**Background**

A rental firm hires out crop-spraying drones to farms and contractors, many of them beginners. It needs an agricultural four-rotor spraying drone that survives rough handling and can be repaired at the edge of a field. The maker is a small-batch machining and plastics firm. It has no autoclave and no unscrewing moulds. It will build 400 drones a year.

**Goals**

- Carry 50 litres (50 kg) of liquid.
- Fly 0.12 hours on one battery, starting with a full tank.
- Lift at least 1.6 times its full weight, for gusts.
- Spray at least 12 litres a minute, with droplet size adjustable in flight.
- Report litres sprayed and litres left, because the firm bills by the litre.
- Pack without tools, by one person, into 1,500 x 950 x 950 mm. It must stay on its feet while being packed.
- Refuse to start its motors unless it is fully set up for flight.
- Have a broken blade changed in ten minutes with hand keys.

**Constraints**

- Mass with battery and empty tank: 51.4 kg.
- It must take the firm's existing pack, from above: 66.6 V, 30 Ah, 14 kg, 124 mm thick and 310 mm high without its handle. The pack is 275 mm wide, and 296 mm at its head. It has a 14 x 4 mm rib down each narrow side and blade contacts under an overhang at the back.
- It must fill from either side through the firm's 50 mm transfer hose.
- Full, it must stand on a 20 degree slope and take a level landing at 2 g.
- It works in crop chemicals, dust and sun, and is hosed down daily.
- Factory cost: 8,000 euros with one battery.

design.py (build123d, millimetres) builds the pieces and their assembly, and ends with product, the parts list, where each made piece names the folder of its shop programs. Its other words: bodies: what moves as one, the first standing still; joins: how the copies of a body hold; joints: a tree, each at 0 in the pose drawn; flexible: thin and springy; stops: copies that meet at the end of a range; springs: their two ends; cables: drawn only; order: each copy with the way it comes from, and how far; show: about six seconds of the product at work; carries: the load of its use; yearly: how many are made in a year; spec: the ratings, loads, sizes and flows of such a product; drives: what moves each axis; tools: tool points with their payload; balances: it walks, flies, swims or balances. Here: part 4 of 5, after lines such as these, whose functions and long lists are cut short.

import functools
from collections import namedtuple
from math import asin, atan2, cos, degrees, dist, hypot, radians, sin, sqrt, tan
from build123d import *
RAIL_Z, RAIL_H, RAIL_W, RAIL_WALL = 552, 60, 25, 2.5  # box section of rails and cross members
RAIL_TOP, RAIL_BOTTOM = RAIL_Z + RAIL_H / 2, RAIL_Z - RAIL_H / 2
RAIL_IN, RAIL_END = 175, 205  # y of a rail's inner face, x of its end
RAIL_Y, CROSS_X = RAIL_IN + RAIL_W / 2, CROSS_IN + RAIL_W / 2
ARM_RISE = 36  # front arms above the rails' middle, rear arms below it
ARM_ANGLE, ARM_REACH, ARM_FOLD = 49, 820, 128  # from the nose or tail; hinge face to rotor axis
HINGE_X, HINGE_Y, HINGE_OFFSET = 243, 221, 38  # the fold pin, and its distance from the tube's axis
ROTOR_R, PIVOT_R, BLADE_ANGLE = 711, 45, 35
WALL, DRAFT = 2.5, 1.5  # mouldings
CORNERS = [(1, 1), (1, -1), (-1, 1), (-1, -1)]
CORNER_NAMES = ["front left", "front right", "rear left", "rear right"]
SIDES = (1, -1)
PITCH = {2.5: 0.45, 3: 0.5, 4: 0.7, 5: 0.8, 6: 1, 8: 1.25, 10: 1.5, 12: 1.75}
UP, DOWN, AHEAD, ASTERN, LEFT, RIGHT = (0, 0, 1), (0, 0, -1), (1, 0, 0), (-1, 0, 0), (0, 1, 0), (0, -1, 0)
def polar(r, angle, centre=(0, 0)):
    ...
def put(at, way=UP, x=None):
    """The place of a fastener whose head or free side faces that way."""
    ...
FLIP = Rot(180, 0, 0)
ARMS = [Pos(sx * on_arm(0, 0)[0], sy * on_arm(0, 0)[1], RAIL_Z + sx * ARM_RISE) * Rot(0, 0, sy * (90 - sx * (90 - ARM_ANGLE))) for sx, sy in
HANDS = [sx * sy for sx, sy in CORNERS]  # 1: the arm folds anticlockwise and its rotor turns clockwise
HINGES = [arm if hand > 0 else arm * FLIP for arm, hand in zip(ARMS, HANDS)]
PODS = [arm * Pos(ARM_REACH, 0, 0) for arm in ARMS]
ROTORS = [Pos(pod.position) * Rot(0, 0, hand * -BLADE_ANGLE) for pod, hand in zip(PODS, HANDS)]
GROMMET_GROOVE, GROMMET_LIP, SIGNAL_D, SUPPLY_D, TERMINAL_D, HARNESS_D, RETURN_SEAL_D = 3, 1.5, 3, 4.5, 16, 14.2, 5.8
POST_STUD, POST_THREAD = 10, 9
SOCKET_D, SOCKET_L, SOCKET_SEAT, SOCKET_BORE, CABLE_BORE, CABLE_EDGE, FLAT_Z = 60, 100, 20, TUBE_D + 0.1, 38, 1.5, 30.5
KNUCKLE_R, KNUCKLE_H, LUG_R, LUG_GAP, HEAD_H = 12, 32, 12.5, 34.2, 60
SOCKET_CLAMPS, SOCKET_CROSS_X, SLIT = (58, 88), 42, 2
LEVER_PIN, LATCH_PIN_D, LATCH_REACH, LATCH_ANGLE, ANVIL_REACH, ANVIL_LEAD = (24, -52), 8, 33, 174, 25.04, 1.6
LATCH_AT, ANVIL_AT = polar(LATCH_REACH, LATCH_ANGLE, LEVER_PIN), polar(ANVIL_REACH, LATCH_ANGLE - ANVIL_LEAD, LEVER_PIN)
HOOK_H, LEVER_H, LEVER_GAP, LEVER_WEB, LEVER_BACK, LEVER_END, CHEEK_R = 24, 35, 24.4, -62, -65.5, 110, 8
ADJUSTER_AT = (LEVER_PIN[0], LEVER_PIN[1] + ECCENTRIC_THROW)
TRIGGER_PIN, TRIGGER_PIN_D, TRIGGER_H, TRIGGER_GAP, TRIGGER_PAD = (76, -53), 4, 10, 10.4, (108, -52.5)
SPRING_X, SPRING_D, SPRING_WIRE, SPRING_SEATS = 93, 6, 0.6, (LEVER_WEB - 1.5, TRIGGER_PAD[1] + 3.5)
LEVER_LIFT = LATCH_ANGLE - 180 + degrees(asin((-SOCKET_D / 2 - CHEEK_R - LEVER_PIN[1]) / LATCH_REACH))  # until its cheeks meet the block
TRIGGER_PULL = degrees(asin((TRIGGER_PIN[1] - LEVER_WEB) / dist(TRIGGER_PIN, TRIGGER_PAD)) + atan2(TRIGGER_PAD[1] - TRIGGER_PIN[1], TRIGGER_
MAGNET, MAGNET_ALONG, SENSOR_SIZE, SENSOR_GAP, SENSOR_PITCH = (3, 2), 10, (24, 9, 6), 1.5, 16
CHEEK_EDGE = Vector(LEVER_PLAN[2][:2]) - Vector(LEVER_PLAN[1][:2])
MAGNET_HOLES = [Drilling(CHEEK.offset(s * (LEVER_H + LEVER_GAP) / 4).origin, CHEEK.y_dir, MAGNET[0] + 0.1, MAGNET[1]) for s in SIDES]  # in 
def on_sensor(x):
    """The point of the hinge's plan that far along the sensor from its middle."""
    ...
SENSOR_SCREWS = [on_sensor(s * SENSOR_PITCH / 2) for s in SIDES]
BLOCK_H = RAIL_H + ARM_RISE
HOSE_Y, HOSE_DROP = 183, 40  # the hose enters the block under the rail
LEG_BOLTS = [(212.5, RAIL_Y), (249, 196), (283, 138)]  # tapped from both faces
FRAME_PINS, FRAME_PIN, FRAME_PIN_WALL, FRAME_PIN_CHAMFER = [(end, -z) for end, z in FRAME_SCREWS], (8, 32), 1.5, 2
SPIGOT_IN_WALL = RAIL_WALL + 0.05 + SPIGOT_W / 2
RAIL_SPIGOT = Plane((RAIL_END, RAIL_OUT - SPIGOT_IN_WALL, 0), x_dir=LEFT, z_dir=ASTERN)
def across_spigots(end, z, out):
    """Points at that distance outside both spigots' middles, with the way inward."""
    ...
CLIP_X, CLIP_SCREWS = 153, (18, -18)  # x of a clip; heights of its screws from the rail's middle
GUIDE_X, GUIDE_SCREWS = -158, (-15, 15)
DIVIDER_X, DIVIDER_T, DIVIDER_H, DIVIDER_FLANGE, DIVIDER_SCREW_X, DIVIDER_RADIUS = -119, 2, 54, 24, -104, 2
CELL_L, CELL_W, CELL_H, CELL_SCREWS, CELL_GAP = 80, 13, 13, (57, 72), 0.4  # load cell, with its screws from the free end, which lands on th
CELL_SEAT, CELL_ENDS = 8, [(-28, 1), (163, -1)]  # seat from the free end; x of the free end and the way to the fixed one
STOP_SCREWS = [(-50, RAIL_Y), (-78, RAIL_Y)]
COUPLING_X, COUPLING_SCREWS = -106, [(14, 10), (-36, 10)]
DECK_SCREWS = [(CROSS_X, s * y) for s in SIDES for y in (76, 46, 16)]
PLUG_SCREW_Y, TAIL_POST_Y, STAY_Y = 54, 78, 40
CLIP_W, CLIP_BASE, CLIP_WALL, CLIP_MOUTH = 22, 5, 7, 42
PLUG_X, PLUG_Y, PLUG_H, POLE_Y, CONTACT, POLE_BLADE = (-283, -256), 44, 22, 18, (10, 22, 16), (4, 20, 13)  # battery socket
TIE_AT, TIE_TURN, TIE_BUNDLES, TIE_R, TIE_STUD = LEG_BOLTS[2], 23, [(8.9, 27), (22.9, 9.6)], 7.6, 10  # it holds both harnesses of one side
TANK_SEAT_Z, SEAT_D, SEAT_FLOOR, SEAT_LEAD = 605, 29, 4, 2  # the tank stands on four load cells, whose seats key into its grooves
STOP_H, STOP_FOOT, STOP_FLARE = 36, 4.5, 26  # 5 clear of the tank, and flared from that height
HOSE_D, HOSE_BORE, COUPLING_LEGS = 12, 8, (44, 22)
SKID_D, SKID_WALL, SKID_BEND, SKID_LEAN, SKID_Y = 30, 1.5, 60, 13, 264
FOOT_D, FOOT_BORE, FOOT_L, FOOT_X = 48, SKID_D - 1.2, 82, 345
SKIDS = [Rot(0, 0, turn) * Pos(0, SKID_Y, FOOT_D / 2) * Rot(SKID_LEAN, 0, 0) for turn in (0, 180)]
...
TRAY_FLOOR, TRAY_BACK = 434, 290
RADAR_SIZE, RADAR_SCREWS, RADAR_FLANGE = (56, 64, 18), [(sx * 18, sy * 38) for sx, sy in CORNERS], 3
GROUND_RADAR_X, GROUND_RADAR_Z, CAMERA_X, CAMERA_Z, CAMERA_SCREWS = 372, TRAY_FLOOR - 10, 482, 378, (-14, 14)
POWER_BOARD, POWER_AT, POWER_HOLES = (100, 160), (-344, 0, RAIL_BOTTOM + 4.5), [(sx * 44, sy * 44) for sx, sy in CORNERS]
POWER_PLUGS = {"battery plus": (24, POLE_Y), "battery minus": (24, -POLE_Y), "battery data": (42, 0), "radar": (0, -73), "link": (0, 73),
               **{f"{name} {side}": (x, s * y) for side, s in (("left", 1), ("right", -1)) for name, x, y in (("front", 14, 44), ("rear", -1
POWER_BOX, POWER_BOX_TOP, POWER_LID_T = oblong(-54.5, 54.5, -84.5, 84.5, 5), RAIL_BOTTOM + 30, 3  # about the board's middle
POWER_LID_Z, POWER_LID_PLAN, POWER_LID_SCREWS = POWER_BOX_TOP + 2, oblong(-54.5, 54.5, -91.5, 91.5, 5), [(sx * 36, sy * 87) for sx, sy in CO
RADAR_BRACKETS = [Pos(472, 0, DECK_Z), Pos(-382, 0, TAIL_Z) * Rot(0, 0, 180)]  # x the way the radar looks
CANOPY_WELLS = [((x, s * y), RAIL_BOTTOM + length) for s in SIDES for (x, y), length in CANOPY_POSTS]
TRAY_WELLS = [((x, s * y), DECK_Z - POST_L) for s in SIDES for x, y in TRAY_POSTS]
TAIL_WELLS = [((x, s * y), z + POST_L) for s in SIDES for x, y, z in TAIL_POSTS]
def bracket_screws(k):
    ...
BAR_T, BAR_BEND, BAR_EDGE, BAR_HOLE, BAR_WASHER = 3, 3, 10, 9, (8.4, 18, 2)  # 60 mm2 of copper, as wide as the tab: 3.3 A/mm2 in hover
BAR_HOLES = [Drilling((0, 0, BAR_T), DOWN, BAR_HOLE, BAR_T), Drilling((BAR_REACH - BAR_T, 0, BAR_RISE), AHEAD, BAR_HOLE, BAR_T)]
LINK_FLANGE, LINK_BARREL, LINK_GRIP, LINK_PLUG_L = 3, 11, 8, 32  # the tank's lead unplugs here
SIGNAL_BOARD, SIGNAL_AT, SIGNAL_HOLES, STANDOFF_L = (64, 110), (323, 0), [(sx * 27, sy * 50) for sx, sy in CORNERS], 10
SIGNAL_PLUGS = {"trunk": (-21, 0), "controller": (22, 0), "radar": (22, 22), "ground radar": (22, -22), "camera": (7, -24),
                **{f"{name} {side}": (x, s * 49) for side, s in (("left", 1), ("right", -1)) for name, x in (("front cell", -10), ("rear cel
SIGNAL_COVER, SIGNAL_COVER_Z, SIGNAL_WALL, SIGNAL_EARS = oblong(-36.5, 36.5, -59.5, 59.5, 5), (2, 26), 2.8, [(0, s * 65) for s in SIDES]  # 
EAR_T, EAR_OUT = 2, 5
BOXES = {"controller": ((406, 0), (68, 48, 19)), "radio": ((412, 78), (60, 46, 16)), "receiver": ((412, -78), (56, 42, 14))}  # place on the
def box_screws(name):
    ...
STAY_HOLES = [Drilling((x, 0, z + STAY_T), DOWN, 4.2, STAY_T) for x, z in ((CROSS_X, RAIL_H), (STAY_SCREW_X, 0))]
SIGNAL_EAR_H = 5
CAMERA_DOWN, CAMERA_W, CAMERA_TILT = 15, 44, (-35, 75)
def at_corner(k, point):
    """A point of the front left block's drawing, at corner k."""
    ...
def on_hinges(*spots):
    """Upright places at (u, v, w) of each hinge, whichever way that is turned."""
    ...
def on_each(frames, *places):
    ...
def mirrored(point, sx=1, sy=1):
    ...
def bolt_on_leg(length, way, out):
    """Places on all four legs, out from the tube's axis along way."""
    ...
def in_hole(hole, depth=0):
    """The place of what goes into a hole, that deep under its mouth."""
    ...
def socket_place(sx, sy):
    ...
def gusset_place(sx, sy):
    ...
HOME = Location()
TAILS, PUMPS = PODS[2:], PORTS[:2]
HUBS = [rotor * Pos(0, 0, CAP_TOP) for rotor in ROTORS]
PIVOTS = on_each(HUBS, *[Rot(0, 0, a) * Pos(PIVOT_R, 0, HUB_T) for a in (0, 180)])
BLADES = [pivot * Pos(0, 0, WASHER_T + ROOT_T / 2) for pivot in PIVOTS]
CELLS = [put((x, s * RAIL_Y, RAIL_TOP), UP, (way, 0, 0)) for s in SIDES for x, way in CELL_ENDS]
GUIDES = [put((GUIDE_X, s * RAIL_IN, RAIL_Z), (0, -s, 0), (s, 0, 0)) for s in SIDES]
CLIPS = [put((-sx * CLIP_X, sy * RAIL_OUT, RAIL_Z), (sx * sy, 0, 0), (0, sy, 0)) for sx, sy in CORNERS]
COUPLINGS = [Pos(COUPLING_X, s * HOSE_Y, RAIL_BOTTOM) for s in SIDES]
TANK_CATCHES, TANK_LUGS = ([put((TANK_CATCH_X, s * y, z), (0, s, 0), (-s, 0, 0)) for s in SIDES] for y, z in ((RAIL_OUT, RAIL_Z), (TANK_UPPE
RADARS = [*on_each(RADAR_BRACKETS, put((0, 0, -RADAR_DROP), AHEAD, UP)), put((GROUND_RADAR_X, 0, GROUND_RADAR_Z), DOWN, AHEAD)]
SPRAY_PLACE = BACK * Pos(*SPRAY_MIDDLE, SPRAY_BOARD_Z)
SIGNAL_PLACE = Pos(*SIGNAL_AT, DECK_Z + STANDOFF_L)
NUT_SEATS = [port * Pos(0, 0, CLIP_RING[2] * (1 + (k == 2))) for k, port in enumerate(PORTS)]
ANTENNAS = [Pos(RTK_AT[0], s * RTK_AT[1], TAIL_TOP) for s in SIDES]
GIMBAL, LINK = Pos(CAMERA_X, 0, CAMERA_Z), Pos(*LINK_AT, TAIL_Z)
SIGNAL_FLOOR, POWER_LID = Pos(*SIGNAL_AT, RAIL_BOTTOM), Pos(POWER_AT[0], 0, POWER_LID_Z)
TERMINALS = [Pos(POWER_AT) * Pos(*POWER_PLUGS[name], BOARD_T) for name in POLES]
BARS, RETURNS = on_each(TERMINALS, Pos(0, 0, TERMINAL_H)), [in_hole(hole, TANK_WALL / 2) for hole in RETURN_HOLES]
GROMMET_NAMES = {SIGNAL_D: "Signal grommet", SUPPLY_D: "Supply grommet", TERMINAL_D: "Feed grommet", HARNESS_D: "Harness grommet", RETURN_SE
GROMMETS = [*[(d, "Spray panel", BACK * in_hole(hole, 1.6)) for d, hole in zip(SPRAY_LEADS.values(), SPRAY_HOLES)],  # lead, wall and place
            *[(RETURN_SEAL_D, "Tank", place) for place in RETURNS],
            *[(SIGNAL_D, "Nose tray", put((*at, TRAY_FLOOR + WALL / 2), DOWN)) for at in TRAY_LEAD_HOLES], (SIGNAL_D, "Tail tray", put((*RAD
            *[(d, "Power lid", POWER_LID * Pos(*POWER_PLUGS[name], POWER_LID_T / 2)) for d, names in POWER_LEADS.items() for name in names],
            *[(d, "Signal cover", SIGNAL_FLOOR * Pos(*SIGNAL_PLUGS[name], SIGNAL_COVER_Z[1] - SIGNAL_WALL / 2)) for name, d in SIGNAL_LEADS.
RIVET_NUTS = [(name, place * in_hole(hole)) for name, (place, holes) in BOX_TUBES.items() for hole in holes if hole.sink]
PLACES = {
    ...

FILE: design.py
    "Frame pin": [put(at_corner(k, at), -mirrored(way, *CORNERS[k])) for k in range(4) for place in FRAME_PINS for at, way in across_spigots(*place, SPIGOT_IN_WALL - (RAIL_W + FRAME_PIN[1]) / 2)],
    "Bay divider": [Pos(DIVIDER_X, 0, RAIL_Z)],
    "Divider screw": [put((DIVIDER_SCREW_X, s * (RAIL_IN - DIVIDER_T), RAIL_Z + z), (0, -s, 0)) for s in SIDES for z in GUIDE_SCREWS],
    "Battery guide": GUIDES, "Guide screw": on_each(GUIDES, *[Pos(0, z, WALL) for z in GUIDE_SCREWS]),
    "Arm clip": CLIPS, "Clip screw": on_each(CLIPS, *[put((CLIP_BASE, z, 0), AHEAD) for z in CLIP_SCREWS]),
    "Rivet nut": [place for name, place in RIVET_NUTS],
    "Harness tie": [Pos(-TIE_AT[0], s * TIE_AT[1], RAIL_TOP) * Rot(0, 0, -s * TIE_TURN) for s in SIDES],
    "Load cell": CELLS, "Cell screw": on_each(CELLS, *[Pos(x, 0, CELL_H) for x in CELL_SCREWS]),
    "Tank seat": on_each(CELLS, Pos(CELL_SEAT, 0, CELL_H)), "Seat screw": on_each(CELLS, Pos(CELL_SEAT, 0, CELL_H + SEAT_FLOOR)),
    "Tank stop left": [Pos(0, 0, RAIL_TOP)], "Tank stop right": [Pos(0, 0, RAIL_TOP)],
    "Stop screw": [Pos(x, s * y, RAIL_TOP + STOP_FOOT) for s in SIDES for x, y in STOP_SCREWS],
    "Hose coupling left": COUPLINGS[:1], "Hose coupling right": COUPLINGS[1:],
    "Coupling screw": [place * put((x, s * y, -2), DOWN) for place, s in zip(COUPLINGS, SIDES) for x, y in COUPLING_SCREWS],
    "Battery socket": [Pos(-CROSS_X, 0, RAIL_TOP)], "Socket contact": [Pos(-CROSS_X, s * POLE_Y, RAIL_TOP) for s in SIDES],
    "Socket screw": [Pos(-CROSS_X, s * PLUG_SCREW_Y, RAIL_TOP + 4) for s in SIDES], "Battery": [HOME],

    "Skid": SKIDS, "Foot": on_each(SKIDS, *[put((s * FOOT_X, 0, 0), AHEAD) for s in SIDES]),
    "Front leg socket": [socket_place(1, s) for s in SIDES], "Rear leg socket": [socket_place(-1, s) for s in SIDES], "Leg gusset": [gusset_place(*corner) for corner in CORNERS],
    "Front leg flange": [Pos(0, 0, FLANGE_Z[1] + FLANGE_T / 2) * turn for turn in (HOME, FLIP)],
    "Rear leg flange": [Pos(0, 0, FLANGE_Z[-1] + FLANGE_T / 2) * Rot(0, 180, 0) * turn for turn in (HOME, FLIP)],
    "Flange screw": [put((sx * x, sy * y, FLANGE_Z[sx]), DOWN) for sx, sy in CORNERS for x, y in LEG_BOLTS],
    "Leg bolt": bolt_on_leg(LEG_BOLT_AT, LEG_BOLT_WAY, STUB_D / 2), "Leg nut": bolt_on_leg(LEG_BOLT_AT, LEG_BOLT_WAY, -STUB_D / 2),
    "Brace": [put(mirrored(LEG_TOP + LEG_WAY * BRACE_AT + LEG_FRONT * (SADDLE_SEAT + BRACE_WALL), s, 0), mirrored(LEG_FRONT, s), LEFT) for s in SIDES],
    "Brace saddle": [put(mirrored(LEG_TOP + LEG_WAY * BRACE_AT, *c), mirrored(LEG_FRONT, *c), mirrored(LEG_WAY, *c)) for c in CORNERS],
    "Brace bolt": bolt_on_leg(BRACE_AT, LEG_FRONT, SADDLE_SEAT + 2 * BRACE_WALL), "Brace nut": bolt_on_leg(BRACE_AT, LEG_FRONT, -SKID_D / 2),
    "Leg sleeve": [place * Pos(0, 0, -STUB_D) for place in bolt_on_leg(LEG_BOLT_AT, LEG_BOLT_WAY, STUB_D / 2)], "Brace sleeve": [place * Pos(0, 0, -SKID_D) for place in bolt_on_leg(BRACE_AT, LEG_FRONT, SKID_D / 2)],
    "Whip antenna": [Pos(WHIP_AT[0], s * WHIP_AT[1], FLANGE_Z[1]) for s in SIDES],

    "Arm socket": HINGES, "Hinge bush": on_hinges((0, HINGE_OFFSET, KNUCKLE_H / 2, UP), (0, HINGE_OFFSET, -KNUCKLE_H / 2, DOWN)),
    "Hinge pin": on_hinges((0, HINGE_OFFSET, HEAD_H / 2, UP)), "Hinge nut": on_hinges((0, HINGE_OFFSET, -HEAD_H / 2, DOWN)),
    "Socket clamp screw": on_hinges(*[(x, HINGE_OFFSET, KNUCKLE_H / 2, UP) for x in SOCKET_CLAMPS]), "Socket clamp nut": on_hinges(*[(x, HINGE_OFFSET, -KNUCKLE_H / 2, DOWN) for x in SOCKET_CLAMPS]),
    "Socket cross bolt": on_hinges((SOCKET_CROSS_X, 0, FLAT_Z, UP)), "Socket cross nut": on_hinges((SOCKET_CROSS_X, 0, -FLAT_Z, DOWN)),
    "Latch lever": HINGES, "Latch trigger": HINGES, "Trigger spring": on_each(HINGES, put((SPRING_X, SPRING_SEATS[0], 0), LEFT)),
    "Latch anvil": on_hinges((*ANVIL_AT, -HOOK_H / 2, UP)), "Latch pin": on_hinges((*LATCH_AT, -LEVER_H / 2, UP)), "Trigger pin": on_hinges((*TRIGGER_PIN, -LEVER_H / 2, UP)),
    "Latch adjuster": on_each(HINGES, Pos(*ADJUSTER_AT, 0)), "Adjuster nut": on_each(HINGES, put((*ADJUSTER_AT, -LEVER_H / 2), DOWN)),
    "Latch magnet": on_each(HINGES, *[in_hole(hole, hole.depth) for hole in MAGNET_HOLES]),
    "Latch sensor": [frame * put((*on_sensor(0), hand * (HOOK_H + SENSOR_SIZE[2]) / 2), UP, CHEEK_EDGE) for frame, hand in zip(HINGES, HANDS)],
    "Sensor screw": on_hinges(*[(*at, HOOK_H / 2 + SENSOR_SIZE[2], UP) for at in SENSOR_SCREWS]), "Tube collar": on_each(ARMS, put((SOCKET_L, 0, 0), AHEAD)),
    "Arm tube": ARMS, "Motor mount": PODS, "Motor dowel": on_each(PODS, *[Pos(*at, MOUNT_TOP - MOUNT_T) for at in MOTOR_DOWELS]),
    "Mount clamp screw": on_each(PODS, *[put((x, MOUNT_EAR, MOUNT_CLAMP_Z), LEFT) for x in MOUNT_CLAMPS]),
    "Mount cross bolt": on_each(PODS, put((MOUNT_CROSS_X, MOUNT_FLAT, 0), LEFT)), "Mount cross nut": on_each(PODS, put((MOUNT_CROSS_X, -MOUNT_FLAT, 0), RIGHT)),
    "Pod tub": PODS, "Tub screw": on_each(PODS[:2], *[put((*at, POD_FLOOR_Z), DOWN) for at in TUB_SCREWS]),
    "Pod deck": PODS, "Pod screw": on_each(PODS, *POD_SCREWS),
    "Speed controller": on_each(PODS, Pos(0, 0, POD_DECK_Z)), "Controller screw": on_each(PODS, *[Pos(*at, POD_DECK_Z + ESC_EAR) for at in ESC_SCREWS]),

    "Motor base": PODS, "Motor bolt": on_each(PODS, *[put((*at, MOUNT_TOP - MOUNT_T), DOWN) for at in MOTOR_BOLTS]), "Stator": PODS,
    "Stator screw": on_each(PODS, *[Pos(*at, STATOR_Z[1]) for at in STATOR_SCREWS]), "Ring pin": on_each(ROTORS, *[in_hole(hole, hole.depth) for hole in RING_PIN_HOLES]),
    "Bearing outer ring": on_each(PODS, *[Pos(0, 0, z) for z in BEARING_Z]), "Bearing inner ring": on_each(PODS, *[Pos(0, 0, z) for z in BEARING_Z]),
    "Bearing sleeve": on_each(ROTORS, Pos(0, 0, BEARING_Z[0] + BEARING_W)), "Rotor shaft": ROTORS, "Bell cap": ROTORS, "Magnet ring": ROTORS,
    "Bell screw": on_each(ROTORS, *[Pos(*at, CAP_SCREW_Z) for at in CAP_SCREWS]),
    "Shaft retainer": on_each(ROTORS, Pos(0, 0, BEARING_Z[0] - RETAINER_T)), "Retainer screw": on_each(ROTORS, put((0, 0, BEARING_Z[0] - RETAINER_T), DOWN)),
    "Blade hub": HUBS, "Hub screw": on_each(HUBS, *[Pos(*at, HUB_EAR_T) for at in HUB_SCREWS]), "Blade bush": on_each(PIVOTS, Pos(0, 0, -BLADE_BUSH_SEAT[1])),
    "Friction washer": PIVOTS, **dict.fromkeys(("Thrust ring", "Wave spring"), on_each(PIVOTS, Pos(0, 0, WASHER_T + ROOT_T))),
    **{f"{piece} {turn}": [blade for k, blade in enumerate(BLADES) if HANDS[k // 2] == hand] for piece in ("Blade", "Blade core") for turn, hand in (("CW", 1), ("CCW", -1))},
    "Blade clamp": on_each(HUBS, Pos(0, 0, HUB_TOP)), "Clamp screw": on_each(HUBS, *[Pos(*at, HUB_TOP + CLAMP_T) for at in CLAMP_SCREWS]), "Pivot bolt": on_each(PIVOTS, Pos(0, 0, HUB_TOP - HUB_T + CLAMP_T)),

    "Stalk bracket": TAILS, "Bracket screw": on_each(TAILS, *[put((*at, STALK_Z[0]), DOWN) for at in TUB_SCREWS]), "Stalk": TAILS,
    "Stalk bolt": on_each(TAILS, put((0, STALK_BOLT_Y + 0.07, STALK_BOLT_Z), LEFT)), "Stalk nut": on_each(TAILS, put((0, -STALK_BOLT_Y - 0.07, STALK_BOLT_Z), RIGHT)),
    "Stalk sleeve": on_each(TAILS, put((0, -STALK_SLEEVE[2] / 2, STALK_BOLT_Z), LEFT)),
    "Valve clip": on_each(TAILS, Pos(0, 0, VALVE_Z[0] - 2 * VALVE_CLIP_H)), "Drip valve": on_each(TAILS, Pos(VALVE_X, 0, 0)),
    "Atomiser cap": TAILS, "Atomiser cap screw": on_each(TAILS, *[Pos(hole.at) for hole in SPINNER_CAP_HOLES]), "Atomiser body": TAILS, "Atomiser stator": TAILS, "Atomiser rotor": TAILS,
    "Shaft seal": on_each(TAILS, Pos(0, 0, SPINNER_Z[1])), "Feed elbow": TAILS, "Disc hood": TAILS, "Hood screw": on_each(TAILS, *[put((*at, SPINNER_Z[1] - WALL), DOWN) for at in HOOD_SCREWS]),
    "Spray disc": TAILS, "Disc screw": on_each(TAILS, put((0, 0, DISC_Z), DOWN)),

    "Tank lug": TANK_LUGS, "Tank bracket": TANK_CATCHES, "Tank plunger": on_each(TANK_CATCHES, Pos(0, TANK_PIN_UP, TANK_BRACKET_OUT + TANK_BRACKET_T)),
    "Catch screw": on_each(TANK_CATCHES, *[Pos(0, z, TANK_BRACKET_T) for z in CLIP_SCREWS]),
    "Tank": [HOME], "Filler neck": NECKS, "Filler basket": on_each(NECKS, Pos(0, 0, BASKET_LEDGE[1])), "Cap gasket": on_each(NECKS, Pos(0, 0, FILLER_SEAT - GASKET_T)), "Filler cap": NECKS,
    "Cap vent": on_each(NECKS, Pos(0, 0, FILLER_CEILING)), "Manifold": [OUTLET], **dict.fromkeys(("Float seal", "Float switch"), [FLOAT]),
    "Sump strainer": [OUTLET * Pos(0, 0, 3.2)], "Strainer plug": PORTS[2:],
    "Union nut": NUT_SEATS, "Port O-ring": on_each(PORTS, Pos(0, 0, -RING_GROOVE[2] - RING_GROOVE[1] / 2)), "Snap ring": PUMPS, "Pump head": PUMPS,
    "Pump O-ring": on_each(PUMPS, Pos(0, 0, HEAD_Z[1] - 0.4 * HEAD_RING[1])), "Impeller": PUMPS, "Pump stator": PUMPS, "Pump rotor": PUMPS,
    "Impeller screw": on_each(PUMPS, put((0, 0, SHAFT_TIP - IMPELLER_FLOOR), DOWN)),
    "Pump screw": on_each(PUMPS, *[Pos(*at, HEAD_Z[1] + PUMP_FLANGE) for at in PUMP_SCREWS]), "Hose union": on_each(PUMPS, put((HEAD_D / 2, 0, HEAD_OUTLET_Z), AHEAD)),
    "Bleed jet": [pump * in_hole(hole) for pump, hole in zip(PUMPS, BLEED_HOLES)], "Drain plug": [pump * in_hole(hole) for pump, hole in zip(PUMPS, reversed(BLEED_HOLES))], "Return pipe": RETURNS,
    "Spray panel": [BACK], "Flow meter": [BACK * Pos(0, 0, METER_STAND)], "Meter screw": [BACK * Pos(*at, METER_STAND + 3) for at in METER_SCREWS],
    "Spray board": [SPRAY_PLACE], "Spray board screw": [SPRAY_PLACE * Pos(*at, BOARD_T) for at in SPRAY_BOARD_HOLES],
    "Lid gasket": [BACK * Pos(0, 0, LID_Z - LID_GASKET_T)], "Spray lid": [BACK * Pos(0, 0, LID_Z)], "Lid screw": [BACK * Pos(*at, LID_Z + LID_T) for at in LID_SCREWS],
    **{name: [place for d, wall, place in GROMMETS if d == size] for size, name in GROMMET_NAMES.items()},
    "Link socket": [LINK], "Link plug": [LINK * Pos(0, 0, -LINK_FLANGE)],

    "Nose deck": [Pos(0, 0, DECK_Z)], "Tail tray": [HOME], "Deck screw": [put((s * x, y, z), DOWN) for s, z in zip(SIDES, (DECK_Z, TAIL_Z)) for x, y in DECK_SCREWS],
    "Board standoff": [Pos(SIGNAL_AT[0] + x, y, DECK_Z) for x, y in SIGNAL_HOLES], "Signal board": [SIGNAL_PLACE], "Signal board screw": [SIGNAL_PLACE * Pos(*at, BOARD_T) for at in SIGNAL_HOLES],
    "Power board": [Pos(POWER_AT)], "Power board screw": [Pos(POWER_AT) * Pos(*at, BOARD_T) for at in POWER_HOLES],
    "Power gasket": [POWER_LID * Pos(0, 0, -LID_GASKET_T)], "Power lid": [POWER_LID], "Power lid screw": [POWER_LID * Pos(*at, POWER_LID_T) for at in POWER_LID_SCREWS],
    "Terminal post": TERMINALS, "Bus bar": BARS, "Bar boot": BARS,
    "Bar washer": on_each(BARS, *[in_hole(hole) for hole in BAR_HOLES]), "Bar bolt": on_each(BARS, *[in_hole(hole, -BAR_WASHER[2]) for hole in BAR_HOLES]),
    "Signal gasket": [SIGNAL_FLOOR], "Signal cover": [SIGNAL_FLOOR], "Signal cover screw": [SIGNAL_FLOOR * Pos(*at, SIGNAL_EAR_H) for at in SIGNAL_EARS],
    "Deck stay": [Pos(0, s * STAY_Y, RAIL_BOTTOM) for s in SIDES], **{name: [Pos(0, s * STAY_Y, RAIL_BOTTOM) * Pos(hole.at) for s in SIDES] for name, hole in zip(("Stay head screw", "Stay foot screw"), STAY_HOLES)},
    "Flight controller": [Pos(*BOXES["controller"][0], RAIL_BOTTOM)], "Radio": [Pos(*BOXES["radio"][0], RAIL_BOTTOM)], "Position receiver": [Pos(*BOXES["receiver"][0], RAIL_BOTTOM)],
    "Box screw": [Pos(*at, RAIL_BOTTOM + EAR_T) for name in BOXES for at in box_screws(name)],
    "Radar bracket": RADAR_BRACKETS, "Nose bracket screw": [Pos(*at, RAIL_BOTTOM) for at in bracket_screws(0)], "Tail bracket screw": [Pos(*at, RAIL_BOTTOM) for at in bracket_screws(1)],
    "Radar": RADARS, "Radar screw": on_each(RADARS[:2], *[Pos(*at, RADAR_FLANGE) for at in RADAR_SCREWS]), "Ground radar screw": on_each(RADARS[2:], *[Pos(*at, RADAR_FLANGE) for at in RADAR_SCREWS]),
    "Camera yoke": [GIMBAL], "Camera head": [GIMBAL * Rot(0, CAMERA_DOWN, 0)], "Camera screw": [put((CAMERA_X, y, TRAY_FLOOR - 4), DOWN) for y in CAMERA_SCREWS],
    "Long post": [Pos(*at, RAIL_BOTTOM) for at, seat in CANOPY_WELLS[0::2]],
    "Cover post": [*[Pos(*at, seat - POST_L) for at, seat in CANOPY_WELLS[1::2] + TAIL_WELLS], *[put((*at, DECK_Z), DOWN) for at, seat in TRAY_WELLS]],
    "Post nut": [put((*at, TAIL_Z), DOWN) for at, seat in TAIL_WELLS[1::2]],
    "Canopy": [HOME], "Nose tray": [HOME], "Tail cover": [HOME],
    "Cover screw": [*[Pos(*at, seat + WALL) for at, seat in CANOPY_WELLS + TAIL_WELLS], *[put((*at, seat - WALL), DOWN) for at, seat in TRAY_WELLS]],
    "Position antenna": ANTENNAS, "Panel nut": [*on_each(ANTENNAS, put((0, 0, -WALL), DOWN)), LINK * Pos(0, 0, TAIL_T)],
}


def placed(name, piece):
    return [place * piece for place in PLACES[name]]


# ---- Bodies, joints and the order of assembly
def copies(name, *share):
    """Names of a piece's copies; with (k, n), the k-th of n equal shares of them."""
    k, n = share or (0, 1)
    each = len(PLACES[name]) // n
    return [f"{name}-{i + 1}" for i in range(k * each, (k + 1) * each)]


def share(k, n, *names):
    return [copy for name in names for copy in copies(name, k, n)]


def grommets_in(host):
    return [copy for size, name in GROMMET_NAMES.items() for copy, wall in zip(copies(name), [wall for d, wall, place in GROMMETS if d == size]) if wall == host]


def place_of(copy):
    name, _, number = copy.rpartition("-")
    return PLACES[name][int(number) - 1]


def way_of(frame, way=UP):
    return [round(v, 6) + 0.0 for v in in_place(frame, way) - frame.position]


def point_of(frame, point=(0, 0, 0)):
    return [round(v, 4) + 0.0 for v in in_place(frame, point)]


def thread(d, start, end, male=False, pitch=None):
    return {"male": male, "d": d, "pitch": pitch or PITCH[d], "from": list(start), "to": list(end)}


def post_threads(length):
    return [thread(4, (0, 0, 0), (0, 0, -POST_STUD), True), thread(4, (0, 0, length), (0, 0, length - POST_THREAD))]


def step(names, way, travel, **more):
    return [{"put": [names] if isinstance(names, str) else names, "from": list(way), "travel": travel, **more}]


def along_axis(names, travel=40, way=UP):
    """Puts copies in along their own axes, those with one direction together."""
    ways = {}
    for name in names:
        ways.setdefault(tuple(way_of(place_of(name), way)), []).append(name)
    return [s for direction, group in ways.items() for s in step(group, direction, travel)]


def group(name, first, *steps):
    return [{"group": name, "steps": [{"put": [first]}, *[s for more in steps for s in more]]}]


def blade_copy(k, j, piece="Blade"):
    return f"{piece} {'CW' if HANDS[k] > 0 else 'CCW'}-{2 * (k // 2) + j + 1}"


def block_copy(k):
    return f"Corner block {'left' if CORNERS[k][1] > 0 else 'right'}-{k // 2 + 1}"


def leg_copy(kind, k):
    return f"{'Front' if k < 2 else 'Rear'} leg {kind}-{k % 2 + 1}"


def leg_steps(j):
    """One skid with its feet and its two welded sockets, bolted under the frame."""
    legs = (j, j + 2)
    sockets = [s for k in legs for s in group(f"{CORNER_NAMES[k]} leg socket", leg_copy("flange", k), along_axis([leg_copy("socket", k)], 30, DOWN), along_axis([f"Leg gusset-{k + 1}"], 30, AHEAD))]
    return [*sockets, *group(f"skid {j + 1}", f"Skid-{j + 1}", *[[{"put": [foot], "along": f"Skid-{j + 1}"}] for foot in copies("Foot", j, 2)],
                             *[step(f"@{CORNER_NAMES[k]} leg socket", way_of(place_of(leg_copy("socket", k))), 80) + along_axis([f"Leg sleeve-{k + 1}"], 40) + along_axis([f"Leg bolt-{k + 1}"], 50) + along_axis([f"Leg nut-{k + 1}"], 15) for k in legs]),
            *step(f"@skid {j + 1}", DOWN, 60), *along_axis([copy for k in legs for copy in copies("Flange screw", k, 4)], 20)]


def motor_steps(k):
    n, (lower, upper) = k + 1, zip(copies("Bearing outer ring", k, 4), copies("Bearing inner ring", k, 4))
    return [*group(f"bell {n}", f"Bell cap-{n}", step(f"Rotor shaft-{n}", DOWN, 30), along_axis(copies("Bell screw", k, 4), 15), step(f"Magnet ring-{n}", DOWN, 50), along_axis(copies("Ring pin", k, 4), 10)),
            *group(f"motor {n}", f"Motor base-{n}", step(list(lower), DOWN, 30), step(f"Bearing sleeve-{n}", UP, 40), step(list(upper), UP, 20), step(f"Stator-{n}", UP, 45),
                   along_axis(copies("Stator screw", k, 4)), step(f"@bell {n}", UP, 60), step(f"Shaft retainer-{n}", DOWN, 20), along_axis([f"Retainer screw-{n}"], 25))]

def atomiser_steps(j):
    n, pod = j + 1, TAILS[j]
    return [*group(f"atomiser motor {n}", f"Atomiser body-{n}", step([f"Atomiser stator-{n}", f"Atomiser rotor-{n}"], UP, 95), step(f"Shaft seal-{n}", DOWN, 25), step(f"Feed elbow-{n}", way_of(pod, AHEAD), 20),
                   step(f"Disc hood-{n}", DOWN, 25), along_axis(copies("Hood screw", j, 2)), step(f"Spray disc-{n}", DOWN, 20), along_axis([f"Disc screw-{n}"], 15)),
            *group(f"atomiser {n}", f"Stalk-{n}", step(f"Valve clip-{n}", DOWN, 100), step(f"Drip valve-{n}", DOWN, 40), step(f"Atomiser cap-{n}", DOWN, 25), step(f"@atomiser motor {n}", DOWN, 20), along_axis(copies("Atomiser cap screw", j, 2), 15))]


def arm_steps(k):
    n, out, rear = k + 1, way_of(ARMS[k], AHEAD), k >= 2
    screws = lambda *names, travel=40: [s for name in names for s in along_axis(copies(name, k, 4), travel)]
    under = [*step(f"Stalk bracket-{k - 1}", DOWN, 20), *along_axis(copies("Bracket screw", k - 2, 2), 16), *step(f"@atomiser {k - 1}", DOWN, 60), *along_axis([f"Stalk sleeve-{k - 1}"]),
             *along_axis([f"Stalk bolt-{k - 1}"], 50), *along_axis([f"Stalk nut-{k - 1}"], 15)] if rear else along_axis(copies("Tub screw", k, 2), 15)
    return [*motor_steps(k), *(atomiser_steps(k - 2) if rear else []),
            *group(f"arm {n}", f"Arm socket-{n}", screws("Hinge bush"), step(f"Arm tube-{n}", out, 90), screws("Socket cross bolt", travel=75), screws("Socket cross nut", "Socket clamp screw", "Socket clamp nut"),
                   step(f"Tube collar-{n}", out, ARM_REACH - SOCKET_L + MOUNT_X[1] + 5), step(f"Motor mount-{n}", out, 90), screws("Mount cross bolt", travel=75), screws("Mount cross nut", "Mount clamp screw", "Motor dowel"), step(f"Pod tub-{n}", DOWN, 80), step(f"Pod deck-{n}", UP, 30), screws("Pod screw"),
                   step(f"@motor {n}", UP, 30), screws("Motor bolt", travel=90), step(f"Speed controller-{n}", UP, 15), screws("Controller screw"), under),
            *screws("Latch anvil"), *step(f"@arm {n}", out, 40), *screws("Hinge pin", travel=80), *screws("Hinge nut", travel=15),
            *group(f"lever {n}", f"Latch lever-{n}", screws("Latch magnet", travel=10), step(f"Trigger spring-{n}", way_of(HINGES[k], LEFT), 20), step(f"Latch trigger-{n}", way_of(HINGES[k], LEFT), 30), screws("Trigger pin")),
            *step(f"@lever {n}", out, 60), *screws("Latch adjuster", travel=50), *screws("Adjuster nut", travel=15), *screws("Latch pin"), *step(f"Latch sensor-{n}", UP, 15), *screws("Sensor screw", travel=15)]


def rotor_steps(k):
    n = k + 1
    blades = [s for j in (0, 1) for s in group(f"blade {2 * k + j + 1}", blade_copy(k, j, "Blade core"), step(blade_copy(k, j), UP, 30)) + step(f"@blade {2 * k + j + 1}", UP, 30)]
    return [*step(f"Blade hub-{n}", UP, 15), *along_axis(copies("Hub screw", k, 4), 20), *step(copies("Blade bush", k, 4), UP, 15), *step(copies("Friction washer", k, 4), UP, 20), *blades,
            *step(copies("Thrust ring", k, 4), UP, 10), *step(copies("Wave spring", k, 4), UP, 10), *step(f"Blade clamp-{n}", UP, 15), *along_axis(share(k, 4, "Clamp screw", "Pivot bolt"), 35)]


def pump_steps(j):
    n, out, inward = j + 1, way_of(PUMPS[j]), way_of(PUMPS[j], DOWN)
    return [{"group": f"pump motor {n}", "steps": [{"put": [f"Pump stator-{n}", f"Pump rotor-{n}"]}, *step(f"Impeller-{n}", inward, 20), *step(f"Impeller screw-{n}", inward, 15)]},
            *group(f"pump {n}", f"Pump head-{n}", step(f"Union nut-{n}", inward, 30), step(f"Snap ring-{n}", inward, 20), step(f"Port O-ring-{n}", inward, 20), step(f"Pump O-ring-{n}", out, 10),
                   step(f"@pump motor {n}", out, 30), along_axis(copies("Pump screw", j, 2), 20), along_axis(share(j, 2, "Hose union", "Bleed jet", "Drain plug"), 15))]


def tank_steps():
    out, back = way_of(OUTLET), way_of(BACK)
    caps = [s for n in (1, 2) for s in group(f"cap {n}", f"Filler cap-{n}", along_axis([f"Cap gasket-{n}"], 35, DOWN), along_axis([f"Cap vent-{n}"], 15))]
    return [*pump_steps(0), *pump_steps(1), *caps, *group("spray lid", "Spray lid-1", step("Lid gasket-1", way_of(BACK, DOWN), 10)),
            *group("strainer plug", "Strainer plug-1", step("Port O-ring-3", way_of(OUTLET, DOWN), 20)),
            *group("tank", "Tank-1", along_axis(copies("Filler neck") + copies("Tank lug"), 20), step("Manifold-1", out, 20), step("Spray panel-1", back, 20), along_axis(["Float seal-1"], 15), along_axis(["Float switch-1"], 70),
                   along_axis(grommets_in("Spray panel") + grommets_in("Tank"), 10), along_axis(copies("Return pipe"), 130), step("Sump strainer-1", out, 80),
                   step("@strainer plug", out, 20), step("Union nut-3", out, 25), *[step(f"@pump {j + 1}", way_of(PUMPS[j]), 30) for j in (0, 1)], step("Flow meter-1", back, 20), along_axis(copies("Meter screw"), 15),
                   step("Spray board-1", back, 25), along_axis(copies("Spray board screw"), 20), step("@spray lid", back, 10), along_axis(copies("Lid screw"), 15), along_axis(copies("Filler basket"), 90),
                   *[step(f"@cap {j + 1}", way_of(NECKS[j]), 40) for j in (0, 1)])]


def end_steps(j):
    """A cross member plugged into its two corner blocks."""
    return group(("nose end", "tail end")[j], ("Nose cross member-1", "Tail cross member-1")[j], step(block_copy(2 * j), LEFT, 50), step(block_copy(2 * j + 1), RIGHT, 50),
                 along_axis([copy for k in (2 * j, 2 * j + 1) for copy in copies("Frame screw", k, 4)[1::2]], 20),
                 along_axis([copy for k in (2 * j, 2 * j + 1) for copy in copies("Frame pin", k, 4)[1::2]], 35))


def radar_steps(j):
    return group(f"radar {j + 1}", f"Radar bracket-{j + 1}", along_axis([f"Radar-{j + 1}"], 15), along_axis(copies("Radar screw", j, 2), 15))


def screwed(name, screw, way=UP, travel=20):
    return [*along_axis(copies(name), travel, way), *along_axis(copies(screw), 45)]


POSTS, COVER_SCREWS = copies("Cover post"), copies("Cover screw")
ORDER = [
    {"put": ["Rail left-1", "Rail right-1"]}, *end_steps(0), *step("@nose end", AHEAD, 50), *end_steps(1), *step("@tail end", ASTERN, 50), *along_axis(copies("Frame screw")[0::2], 20),
    *along_axis(copies("Frame pin")[0::2], 35), *along_axis(copies("Rivet nut"), 15),
    *leg_steps(0), *leg_steps(1), *along_axis(copies("Brace sleeve"), 40), *along_axis(copies("Brace saddle"), 20), *along_axis(copies("Brace"), 20), *along_axis(copies("Brace bolt"), 50), *along_axis(copies("Brace nut"), 15),
    *screwed("Bay divider", "Divider screw", travel=70), *screwed("Battery guide", "Guide screw"), *screwed("Arm clip", "Clip screw", AHEAD),
    *step(["Hose coupling left-1", "Hose coupling right-1"], DOWN, 20), *along_axis(copies("Coupling screw"), 20),
    *screwed("Load cell", "Cell screw"), *screwed("Tank seat", "Seat screw"), *step(["Tank stop left-1", "Tank stop right-1"], UP, 20), *along_axis(copies("Stop screw"), 15),
    *step(["Battery socket-1", *copies("Socket contact")], UP, 20), *along_axis(copies("Socket screw"), 20), *step(copies("Harness tie"), UP, 15),
    *[s for k in range(4) for s in arm_steps(k)], *step(copies("Whip antenna"), DOWN, 15),
    *radar_steps(0), *group("nose deck", "Nose deck-1", step(copies("Board standoff"), DOWN, 15), step("@radar 1", DOWN, 15), along_axis(copies("Nose bracket screw"), 15)),
    *radar_steps(1), *group("tail tray", "Tail tray-1", along_axis(grommets_in("Tail tray"), 10), step("Link socket-1", DOWN, 15), step("Panel nut-3", UP, 15), step("@radar 2", DOWN, 15), along_axis(copies("Tail bracket screw"), 15)),
    *step("@nose deck", DOWN, 30), *step("@tail tray", DOWN, 60), *along_axis(copies("Deck screw"), 15), *step(["Flight controller-1", "Radio-1", "Position receiver-1"], UP, 15), *along_axis(copies("Box screw"), 15),
    *screwed("Signal board", "Signal board screw"), *group("power board", "Power board-1", along_axis(copies("Terminal post"), 10)), *step("@power board", UP, 45), *along_axis(copies("Power board screw"), 45),
    *step("Signal gasket-1", UP, 30), *group("signal cover", "Signal cover-1", along_axis(grommets_in("Signal cover"), 10)), *step("@signal cover", UP, 40), *along_axis(copies("Signal cover screw"), 35),
    *group("power lid", "Power lid-1", step("Power gasket-1", DOWN, 10), along_axis(grommets_in("Power lid"), 10)), *step("@power lid", UP, 20), *along_axis(copies("Power lid screw"), 20),
    *step(copies("Bus bar"), UP, 45), *along_axis(copies("Bar washer"), 10), *along_axis(copies("Bar bolt"), 25), *step(copies("Bar boot"), UP, 55),
    *screwed("Deck stay", "Stay head screw"), *along_axis(copies("Stay foot screw"), 15), *along_axis(copies("Long post") + POSTS, 15), *along_axis(copies("Post nut"), 10),
    *group("nose tray", "Nose tray-1", along_axis(grommets_in("Nose tray"), 10), step("Radar-3", DOWN, 15), along_axis(copies("Ground radar screw"), 15), step(["Camera yoke-1", "Camera head-1"], DOWN, 15), along_axis(copies("Camera screw"), 15)),
    *step("@nose tray", DOWN, 90), *step("Canopy-1", UP, 200),
    *group("tail cover", "Tail cover-1", along_axis(copies("Position antenna"), 15), along_axis(copies("Panel nut")[:2], 15)), *step("@tail cover", UP, 90), *along_axis(COVER_SCREWS, 50),
    *tank_steps(), *step("@tank", UP, 600), *step("Link plug-1", DOWN, 15),     *[s for n, way in ((1, LEFT), (2, RIGHT)) for s in group(f"tank catch {n}", f"Tank bracket-{n}", along_axis([f"Tank plunger-{n}"], 20)) + step(f"@tank catch {n}", way, 20)],
    *along_axis(copies("Catch screw"), 45), *[s for k in range(4) for s in rotor_steps(k)], *step("Battery-1", UP, 360),
]

BODIES, JOINTS, STOPS, SPRINGS, JOINS, DRIVES = {"frame": []}, [], [], [], [], []


def hinge(name, on, parts, frame, point=(0, 0, 0), axis=UP, **more):
    BODIES[name] = parts
    JOINTS.append({"name": name, "type": "hinge", "on": on, "moves": name, "at": point_of(frame, point), "axis": way_of(frame, axis), **more})


def drive(name, stator, rotor, rated, peak, rpm):
    DRIVES.append({"joint": name, "by": [stator, rotor], "rated": rated, "peak": peak, "speed": 6 * rpm, "brake": False})


STOWED, SWUNG_OUT = 6, 45  # the folded blades' angle to their arm; the rear ones pass the front pods swung out


def blades_in(k, splay=STOWED):
    """Joint values that lay both blades of rotor k back along its arm."""
    name, side = CORNER_NAMES[k], CORNERS[k][1]
    return {f"{name} rotor": 90 - ARM_ANGLE - BLADE_ANGLE - splay, f"{name} blade 1": -90 * side, f"{name} blade 2": 90 * side}


def unlatched(name):
    return {f"{name} trigger": TRIGGER_PULL, f"{name} lever": LEVER_LIFT}


for k, corner in enumerate(CORNER_NAMES):
    n, arm, lever, trigger, rotor = k + 1, f"{corner} arm", f"{corner} lever", f"{corner} trigger", f"{corner} rotor"
    below = share(k - 2, 2, "Stalk bracket", "Bracket screw", "Stalk", "Stalk sleeve", "Stalk bolt", "Stalk nut", "Valve clip", "Drip valve", "Atomiser cap", "Atomiser cap screw", "Atomiser body", "Atomiser stator", "Shaft seal",
                  "Feed elbow", "Disc hood", "Hood screw") if k >= 2 else copies("Tub screw", k, 2)
    first = {**unlatched(CORNER_NAMES[k - 2]), **blades_in(k - 2), f"{CORNER_NAMES[k - 2]} arm": ARM_FOLD} if k >= 2 else {}
    hinge(arm, "frame", below + share(k, 4, "Arm socket", "Hinge bush", "Socket clamp screw", "Socket clamp nut", "Socket cross bolt", "Socket cross nut", "Arm tube", "Tube collar", "Motor mount",
          "Mount clamp screw", "Mount cross bolt", "Mount cross nut", "Motor dowel", "Pod tub", "Pod deck", "Pod screw", "Speed controller", "Controller screw", "Motor base", "Motor bolt", "Stator", "Stator screw", "Bearing outer ring"),
          HINGES[k], (0, HINGE_OFFSET, 0), range=[0, ARM_FOLD], after={**first, **unlatched(corner), **blades_in(k, STOWED if k < 2 else SWUNG_OUT)}, holds_by=[f"Latch pin-{n}", f"Latch anvil-{n}"])
    hinge(lever, arm, share(k, 4, "Latch lever", "Latch adjuster", "Adjuster nut", "Latch pin", "Latch magnet", "Trigger pin", "Trigger spring"), HINGES[k], (*LEVER_PIN, 0), DOWN, range=[0, LEVER_LIFT], after={trigger: TRIGGER_PULL}, holds_by=[f"Latch trigger-{n}", f"Arm socket-{n}"])
    hinge(trigger, lever, [f"Latch trigger-{n}"], HINGES[k], (*TRIGGER_PIN, 0), DOWN, range=[0, TRIGGER_PULL])
    hinge(rotor, arm, share(k, 4, "Bearing inner ring", "Bearing sleeve", "Rotor shaft", "Bell cap", "Magnet ring", "Ring pin", "Bell screw", "Shaft retainer", "Retainer screw", "Blade hub", "Hub screw", "Blade bush",
          "Friction washer", "Thrust ring", "Wave spring", "Blade clamp", "Clamp screw", "Pivot bolt"), PODS[k], (0, 0, STATOR_Z[0]), (0, 0, -HANDS[k]))
    drive(rotor, f"Stator-{n}", f"Magnet ring-{n}", 16, 32, 2600)
    for j in (0, 1):
        blade = f"{corner} blade {j + 1}"
        hinge(blade, rotor, [blade_copy(k, j), blade_copy(k, j, "Blade core")], BLADES[2 * k + j], range=[-BLADE_FOLD, BLADE_FOLD], holds_by=[f"Friction washer-{2 * k + j + 1}", blade_copy(k, j)])
        STOPS += [{"joint": blade, "at": s * BLADE_FOLD, "between": [blade_copy(k, j), f"Blade hub-{n}"]} for s in SIDES]
        JOINS += [[blade_copy(k, j), blade_copy(k, j, "Blade core"), "overmould"]]
    STOPS += [{"joint": joint, "at": at, "between": [f"{piece}-{n}", other]} for joint, at, piece, other in [
        (arm, 0, "Arm socket", block_copy(k)), (arm, ARM_FOLD, "Arm tube", f"Arm clip-{n}"), (lever, 0, "Latch lever", f"Arm socket-{n}"), (lever, LEVER_LIFT, "Latch lever", block_copy(k)),
        (trigger, 0, "Latch trigger", f"Latch lever-{n}"), (trigger, TRIGGER_PULL, "Latch trigger", f"Latch lever-{n}")]]
    SPRINGS.append({"copy": f"Trigger spring-{n}", "from": [lever, point_of(HINGES[k], (SPRING_X, SPRING_SEATS[0], 0))], "to": [trigger, point_of(HINGES[k], (SPRING_X, SPRING_SEATS[1], 0))]})
    JOINS += [[copy, f"{host}-{n}", "press"] for host, names in [("Arm socket", ["Hinge bush"]), ("Arm tube", ["Tube collar"]), ("Latch lever", ["Latch pin", "Trigger pin"]), ("Motor mount", ["Motor dowel"]), ("Motor base", ["Bearing outer ring"]),
                                                                 ("Rotor shaft", ["Bearing inner ring"]), ("Bell cap", ["Magnet ring", "Ring pin"]), ("Blade hub", ["Blade bush"])] for copy in share(k, 4, *names)]
    JOINS += [[copy, block_copy(k), "press"] for copy in share(k, 4, "Latch anvil", "Frame pin")]
    JOINS += [[copy, f"Latch lever-{n}", "glue"] for copy in copies("Latch magnet", k, 4)]  # bedded in epoxy
    JOINS += [[f"Arm tube-{n}", f"Arm socket-{n}", "clamp"], [f"Arm tube-{n}", f"Motor mount-{n}", "clamp"], [f"Foot-{n}", f"Skid-{k // 2 + 1}", "press"], ["Tank-1", f"Tank seat-{n}", "rests"],
              [f"Board standoff-{n}", "Nose deck-1", "press"], [leg_copy("socket", k), leg_copy("flange", k), "weld"],  # TIG fillet all round
              *[[f"Leg gusset-{n}", leg_copy(kind, k), "weld"] for kind in ("socket", "flange")]]

for j, side in enumerate(("left", "right")):
    n = j + 1
    hinge(f"{side} atomiser", f"rear {side} arm", share(j, 2, "Atomiser rotor", "Spray disc", "Disc screw"), TAILS[j], (0, 0, SPINNER_FLOOR), DOWN)
    drive(f"{side} atomiser", f"Atomiser stator-{n}", f"Atomiser rotor-{n}", 0.15, 0.32, 15000)
    hinge(f"{side} pump", "frame", share(j, 2, "Pump rotor", "Impeller", "Impeller screw"), PUMPS[j], (0, 0, HEAD_Z[1]), DOWN)
    drive(f"{side} pump", f"Pump stator-{n}", f"Pump rotor-{n}", 0.08, 0.16, 7000)
    JOINS += [[f"{piece}-{n}", f"{host}-{n}", "press"] for piece, host in [("Cap gasket", "Filler cap"), ("Shaft seal", "Atomiser body"), ("Valve clip", "Stalk"), ("Drip valve", "Valve clip")]]
    JOINS += [[f"Cap vent-{n}", f"Filler cap-{n}", "snap"], ["Battery-1", f"Battery guide-{n}", "snap"], [f"Filler neck-{n}", "Tank-1", "weld"]]  # the necks are spin-welded
    JOINS += [[f"Terminal post-{n}", "Power board-1", "solder"], [f"Bar boot-{n}", f"Bus bar-{n}", "snap"], [f"Return pipe-{n}", f"Return grommet-{n}", "press"]]
JOINS += [[name, "Tank-1", "weld"] for name in ("Manifold-1", "Spray panel-1", *copies("Tank lug"))]  # hot-plate welds
JOINS += [[f"Tank plunger-{n}", f"Tank bracket-{n}", "press"] for n in (1, 2)]
JOINS += [["Float seal-1", "Tank-1", "snap"], ["Float switch-1", "Float seal-1", "press"]]
JOINS += [[f"{gasket}-1", f"{host}-1", "glue"] for gasket, host in [("Lid gasket", "Spray lid"), ("Power gasket", "Power lid"), ("Signal gasket", "Nose deck")]]  # the foam is self-adhesive
JOINS += [[nut, f"{host}-1", "crimp"] for nut, (host, place) in zip(copies("Rivet nut"), RIVET_NUTS)]
JOINS += [[grommet, f"{host}-1", "snap"] for host in dict.fromkeys(wall for d, wall, place in GROMMETS) for grommet in grommets_in(host)]
hinge("camera", "frame", ["Camera head-1"], GIMBAL, axis=LEFT, range=list(CAMERA_TILT))
drive("camera", "Camera yoke-1", "Camera head-1", 0.1, 0.2, 15)


# ---- Cables and hoses
# Supply rails
#   VBAT 66.6 V (75.6 V full), 200 A in hover, 600 A peak: battery, socket, two bolted 60 mm2 bus bars, terminal posts, power board.
#        The battery's own switch, protection board and fuse cut it; the handset's stop command stops the motors over CAN.
#        The pack reports charge, cell voltages and temperatures on the payload bus, through its socket's data lead.
#   VFLIGHT from VBAT, 1 A fuse: the flight controller's own feed, in the front right harness. It makes the 12 V of radio and receiver.
#   VAUX from VBAT: a 10 A fuse for each atomiser; a 3 A fuse for the spray board, which has a 2 A fuse for each pump.
#   12 V, 3.3 A from the power board's fused converter, 2 A used: a resettable fuse each for nose, rear radar and tank link, and in the nose
#        for camera and radars. It is also the flight controller's second feed. A diode keeps the link's VAUX out of it.
#   3.3 V, 0.1 A on the signal board and on the spray board: their processors, CAN transceivers and the load cells.
# Buses
#   Motor CAN: flight controller and the four speed controllers, nothing else. Payload CAN, isolated from it: all other units.
#   Video: an Ethernet lead from the camera straight to the radio.
# Drivers and inputs
#   Rotor motors, 150 A peak: a speed controller in each pod, two 8 mm2 leads and CAN through the arm, three phase leads.
#   Atomisers, 7 A peak: drivers inside their motors, one lead each with supply and a PWM speed signal from the signal board; no signal stops them.
#   Pumps, 1 A: drivers inside their motors, one lead each with supply and speed signal from the spray board.
#   Camera servo: inside the gimbal, 12 V and CAN from the signal board. Load cells and front radars: signal board. Rear radar: power board.
#   Latch sensors, on the corner blocks: through the harness to the switch input of their arm's speed controller.
#        An arm that is not home, a lever that is not past centre or a broken lead blocks arming.
#   Flow meter and float switch: spray board, which hangs on one link lead and its plug.
# Leads are drawn through before their contacts are clicked into the plugs
# Each harness runs in a braided sleeve from the power board to its speed controller; the sleeve is not drawn
BEND = 3.4  # bend radius in diameters
BLACK, RED, WHITE = "black rubber", "#b3261e plastic", "#f2f2f2 plastic"
POWER_D, HARNESS_BEND, PLUG_TOP = 6.5, 25, 7
COIL_U, COIL_TURNS, COIL_RAMP, COIL_POINTS = (90, ARM_REACH - 170), 4, 0.15, 30  # the slack that the fold draws out lies coiled in the tube
HARNESS = [(POWER_D, RED, 3.3, 0), (POWER_D, BLACK, -3.3, 0), (4, BLACK, 0, 4.6), (SUPPLY_D, BLACK, 0, -4.8)]  # plus, minus, CAN and a fourth lead, across the bundle
SENSOR_D, SENSOR_IN_HARNESS, RAIL_WAY = 2.4, (3.4, 5), RAIL_SPIGOT.origin.Y


def course(radius, *corners, body="frame"):
    """Points and directions along straight runs and round bends; a body's name among the corners changes to that body."""
    bodies, points = [], []
    for corner in corners:
        if isinstance(corner, str):
            body = corner
        else:
            bodies.append(body)
            points.append(Vector(corner))
    runs = [(b - a).normalized() for a, b in zip(points, points[1:])]
    through = [(bodies[0], points[0], runs[0])]
    for body, point, before, after in zip(bodies[1:], points[1:], runs, runs[1:]):
        turn = radians(before.get_angle(after))
        inward, start, steps = (after - before * cos(turn)).normalized(), point - before * radius * tan(turn / 2), int(turn / 0.55) + 1
        for a in (turn * k / steps for k in range(steps + 1)):
            through.append((body, start + before * radius * sin(a) + inward * radius * (1 - cos(a)), before * cos(a) + inward * sin(a)))
    return through + [(bodies[-1], points[-1], runs[-1])]


def beside(through, x, y):
    """A course that keeps its place in a bundle, which starts upright."""
    shift, last, moved = Vector(x, y, 0), Vector(UP), []
    for body, point, way in through:
        shift -= (last + way) * (shift.dot(way) / (1 + last.dot(way)))
        moved.append((body, point + shift, way))
        last = way
    return moved


def cable(d, finish, through):
    return {"d": d, "finish": finish, "through": [[body, [round(v, 2) for v in point], [round(v, 4) for v in way]] for body, point, way in through]}


def lead(d, *corners, finish=BLACK, body="frame"):
    return cable(d, finish, course(BEND * d, *corners, body=body))


def within(frame, *points):
    return [in_place(frame, point) for point in points]


def on_side(side, *points):
    return [mirrored(point, 1, side) for point in points]


def from_plug(board, at, rise, top=PLUG_TOP):
    return within(board, (*at, BOARD_T + top), (*at, BOARD_T + rise))


def to_plug(board, at, rise):
    return from_plug(board, at, rise)[::-1]


def to_top(name, x, y, z):
    """Down from that height to a plug on top of a box on the deck."""
    (x0, y0), (_, _, high) = BOXES[name]
    return [(x0 + x, y0 + y, z), (x0 + x, y0 + y, RAIL_BOTTOM + high)]


def arm_point(k, u, v, w):
    return in_place(ARMS[k], (u, HANDS[k] * v, w))


def pod_points(k, *points):
    return [arm_point(k, ARM_REACH + x, y, z) for x, y, z in points]


def coil(k, first, last, r):
    """Turns of radius r about the axis of arm k, which grow from and end at places (v, w) in the tube."""
    (r0, a0), (r1, a1) = ((hypot(*at), degrees(atan2(at[1], at[0])) % 360) for at in (first, last))
    sweep = 360 * COIL_TURNS + (a1 - a0 + 180) % 360 - 180

    def point(t):
        grown, end = min(min(t, 1 - t) / COIL_RAMP, 1), r0 if t < 0.5 else r1
        turned = (grown ** 2 * COIL_RAMP / 2 + max(min(t, 1 - t) - COIL_RAMP, 0)) / (1 - COIL_RAMP)
        return arm_point(k, COIL_U[0] + t * (COIL_U[1] - COIL_U[0]), *polar(end + (r - end) * grown ** 2 * (3 - 2 * grown), a0 + sweep * (turned if t < 0.5 else 1 - turned)))

    return [(f"{CORNER_NAMES[k]} arm", point(t), (point(t + 0.001) - point(t - 0.001)).normalized()) for t in (i / COIL_POINTS for i in range(1, COIL_POINTS))]


def arm_cables(k):
    """The harness from the power board to one speed controller, its latch sensor's lead, and that motor's phase leads."""
    side, arm, name = CORNERS[k][1], f"{CORNER_NAMES[k]} arm", CORNER_NAMES[k]
    start, z = from_plug(Pos(POWER_AT), POWER_PLUGS[name], 64.5 if k < 2 else 73.5, 14), RAIL_Z - 3
    if k < 2:
        in_frame = [*on_side(side, (-271, 110, 592), (-247, 160, 591), (-236, RAIL_WAY - 2, z), (-200, RAIL_WAY, z), (200, RAIL_WAY, z), (226, RAIL_WAY - 1, z)), arm_point(k, -30, 0, -2), arm, arm_point(k, 30, 11, 0)]
    else:
        in_frame = [*on_side(side, (-286, 104, 608), (-262, 168, 610)), arm_point(k, -37, -4, 8), arm, arm_point(k, 28, 11, 7)]
    first, last = (11, 0 if k < 2 else 5), (4.5, -6)
    to_tube = course(HARNESS_BEND, *start, *in_frame, arm_point(k, COIL_U[0], *first))
    to_pod = to_tube + coil(k, first, last, 13)
    centre = to_pod + course(HARNESS_BEND, arm_point(k, COIL_U[1], *last), *pod_points(k, (ESC_MIDDLE, *last), (ESC_MIDDLE, last[0], ESC_Z[0] - ESC_SOCKET)), body=arm)
    cables = [cable(d, finish, beside(centre, x, -side * y)) for d, finish, x, y in HARNESS[:3]]
    for y in PHASE_Y:
        cables.append(lead(5, *within(PODS[k], (ESC_MIDDLE, y, ESC_Z[0]), (ESC_MIDDLE, y, 23), (-52, y, 23), (-52, y, STATOR_Z[0] - 5)), body=arm))

    in_harness, low, high = beside(centre, SENSOR_IN_HARNESS[0], -side * SENSOR_IN_HARNESS[1]), (HOOK_H + SENSOR_SIZE[2]) / 2, BLOCK_H / 2 - CORNERS[k][0] * ARM_RISE / 2 + 6
    outlet, riser = (on_sensor(-SENSOR_SIZE[0] / 2 - x) for x in (0, 8.5))
    over_block = [(*outlet, low), (*riser, low), (*riser, high), (-32, -25, high), *([(-32, -12, 8), (-17, 0, 5)] if k < 2 else [(-33, -24, 52), (-43, -10, 38), (-41, -4.5, 28)])]
    cables.append(cable(SENSOR_D, BLACK, course(BEND * SENSOR_D, *[arm_point(k, *point) for point in over_block]) + in_harness[len(to_tube) - (4 if k < 2 else 6):]))

    d, finish, x, y = HARNESS[3]
    fourth = beside(centre, x, -side * y)
    if k >= 2:
        return cables + [cable(d, finish, fourth[:len(to_pod) + 1] + course(BEND * d, *pod_points(k, (-150, 9, -15), (-125, -1, -16), (-70, -7, -10), (-26, -7, -8), (0, 0, -6), (0, 0, -52), (7, 0, STALK_BOLT_Z), (7, 0, SPINNER_FLOOR + SPINNER_MOTOR[1])), body=arm))]
    in_rail = fourth[:next(i for i, (body, point, way) in enumerate(fourth) if point.X > 0) + 1]
    turn = in_rail[-1][1] + Vector(26, 0, 0)
    end = to_plug(SIGNAL_PLACE, SIGNAL_PLUGS["trunk"], 60) if side > 0 else to_top("controller", -8, 0, 590)
    return cables + [cable(d, finish, in_rail + course(BEND * d, turn - Vector(12, 0, 0), turn, *on_side(side, (250, 154, z), (250, 154, 636), (292, 96, 634)), *end))]


def hoses(j):
    """From a pump through the flow meter, the coupling and the rear arm to its atomiser."""
    side, k, radius = SIDES[j], j + 2, 3.15 * HOSE_D
    arm, port, reach = f"{CORNER_NAMES[k]} arm", (side * METER_PORT, METER_STAND + METER_SIZE[2] / 2), METER_SIZE[0] / 2 + METER_NUT
    union, z = HEAD_D / 2 + HOSE_UNION_L, RAIL_Z - HOSE_DROP
    first, last = (-11, -4), (-12, 9)
    ways = [[*within(PUMPS[j], (union, 0, HEAD_OUTLET_Z), (union + 42, 0, HEAD_OUTLET_Z)), (-111, side * METER_PORT, 370), *within(BACK, (METER_X - reach - 20, *port), (METER_X - reach, *port))],
            [*within(BACK, (METER_X + reach, *port), (METER_X + reach + 44, *port)), *on_side(side, (-90, 88, 586), (COUPLING_X, 112, z), (COUPLING_X, HOSE_Y - COUPLING_LEGS[1], z))],
            [*on_side(side, (COUPLING_X - COUPLING_LEGS[0], HOSE_Y, z), (-222, HOSE_Y, z)), arm_point(k, -14, -9, -5), arm, arm_point(k, 60, *first), arm_point(k, COIL_U[0], *first)],
            [arm, arm_point(k, COIL_U[1], *last), *pod_points(k, (-70, *last), (POD_HOSE_X, 0, 13), (POD_HOSE_X, 0, HOSE_COLLAR[2] - 4), (VALVE_X, 0, VALVE_Z[0] + 10), (VALVE_X, 0, VALVE_Z[0]))],
            [arm, *pod_points(k, (VALVE_X, 0, VALVE_Z[1]), (VALVE_X, 0, ELBOW_TOP))]]
    to_meter, to_coupling, to_arm, to_valve, to_elbow = (course(radius, *way) for way in ways)
    return [cable(HOSE_D, WHITE, through) for through in (to_meter, to_coupling, to_arm + coil(k, first, last, 16) + to_valve, to_elbow)]


def vent_line(j):
    """From a pump's bleed jet up the sump's slope and the tank's back, beside the meter, to its return pipe."""
    side, beside_meter = SIDES[j], SIDES[j] * (METER_SIZE[1] / 2 + 3.5)
    return lead(BLEED_TUBE[1], *within(PLACES["Bleed jet"][j], (0, 0, BLEED_L), (0, 0, BLEED_L + 16)), *on_side(side, (-98, 52, 322)), *within(BACK, (0, beside_meter, 7), (40, beside_meter, 12), (118, beside_meter, 26)),
                *within(RETURNS[j], (0, 0, RETURN_PORT[1] + 16), (0, 0, RETURN_PORT[1])), finish=WHITE)
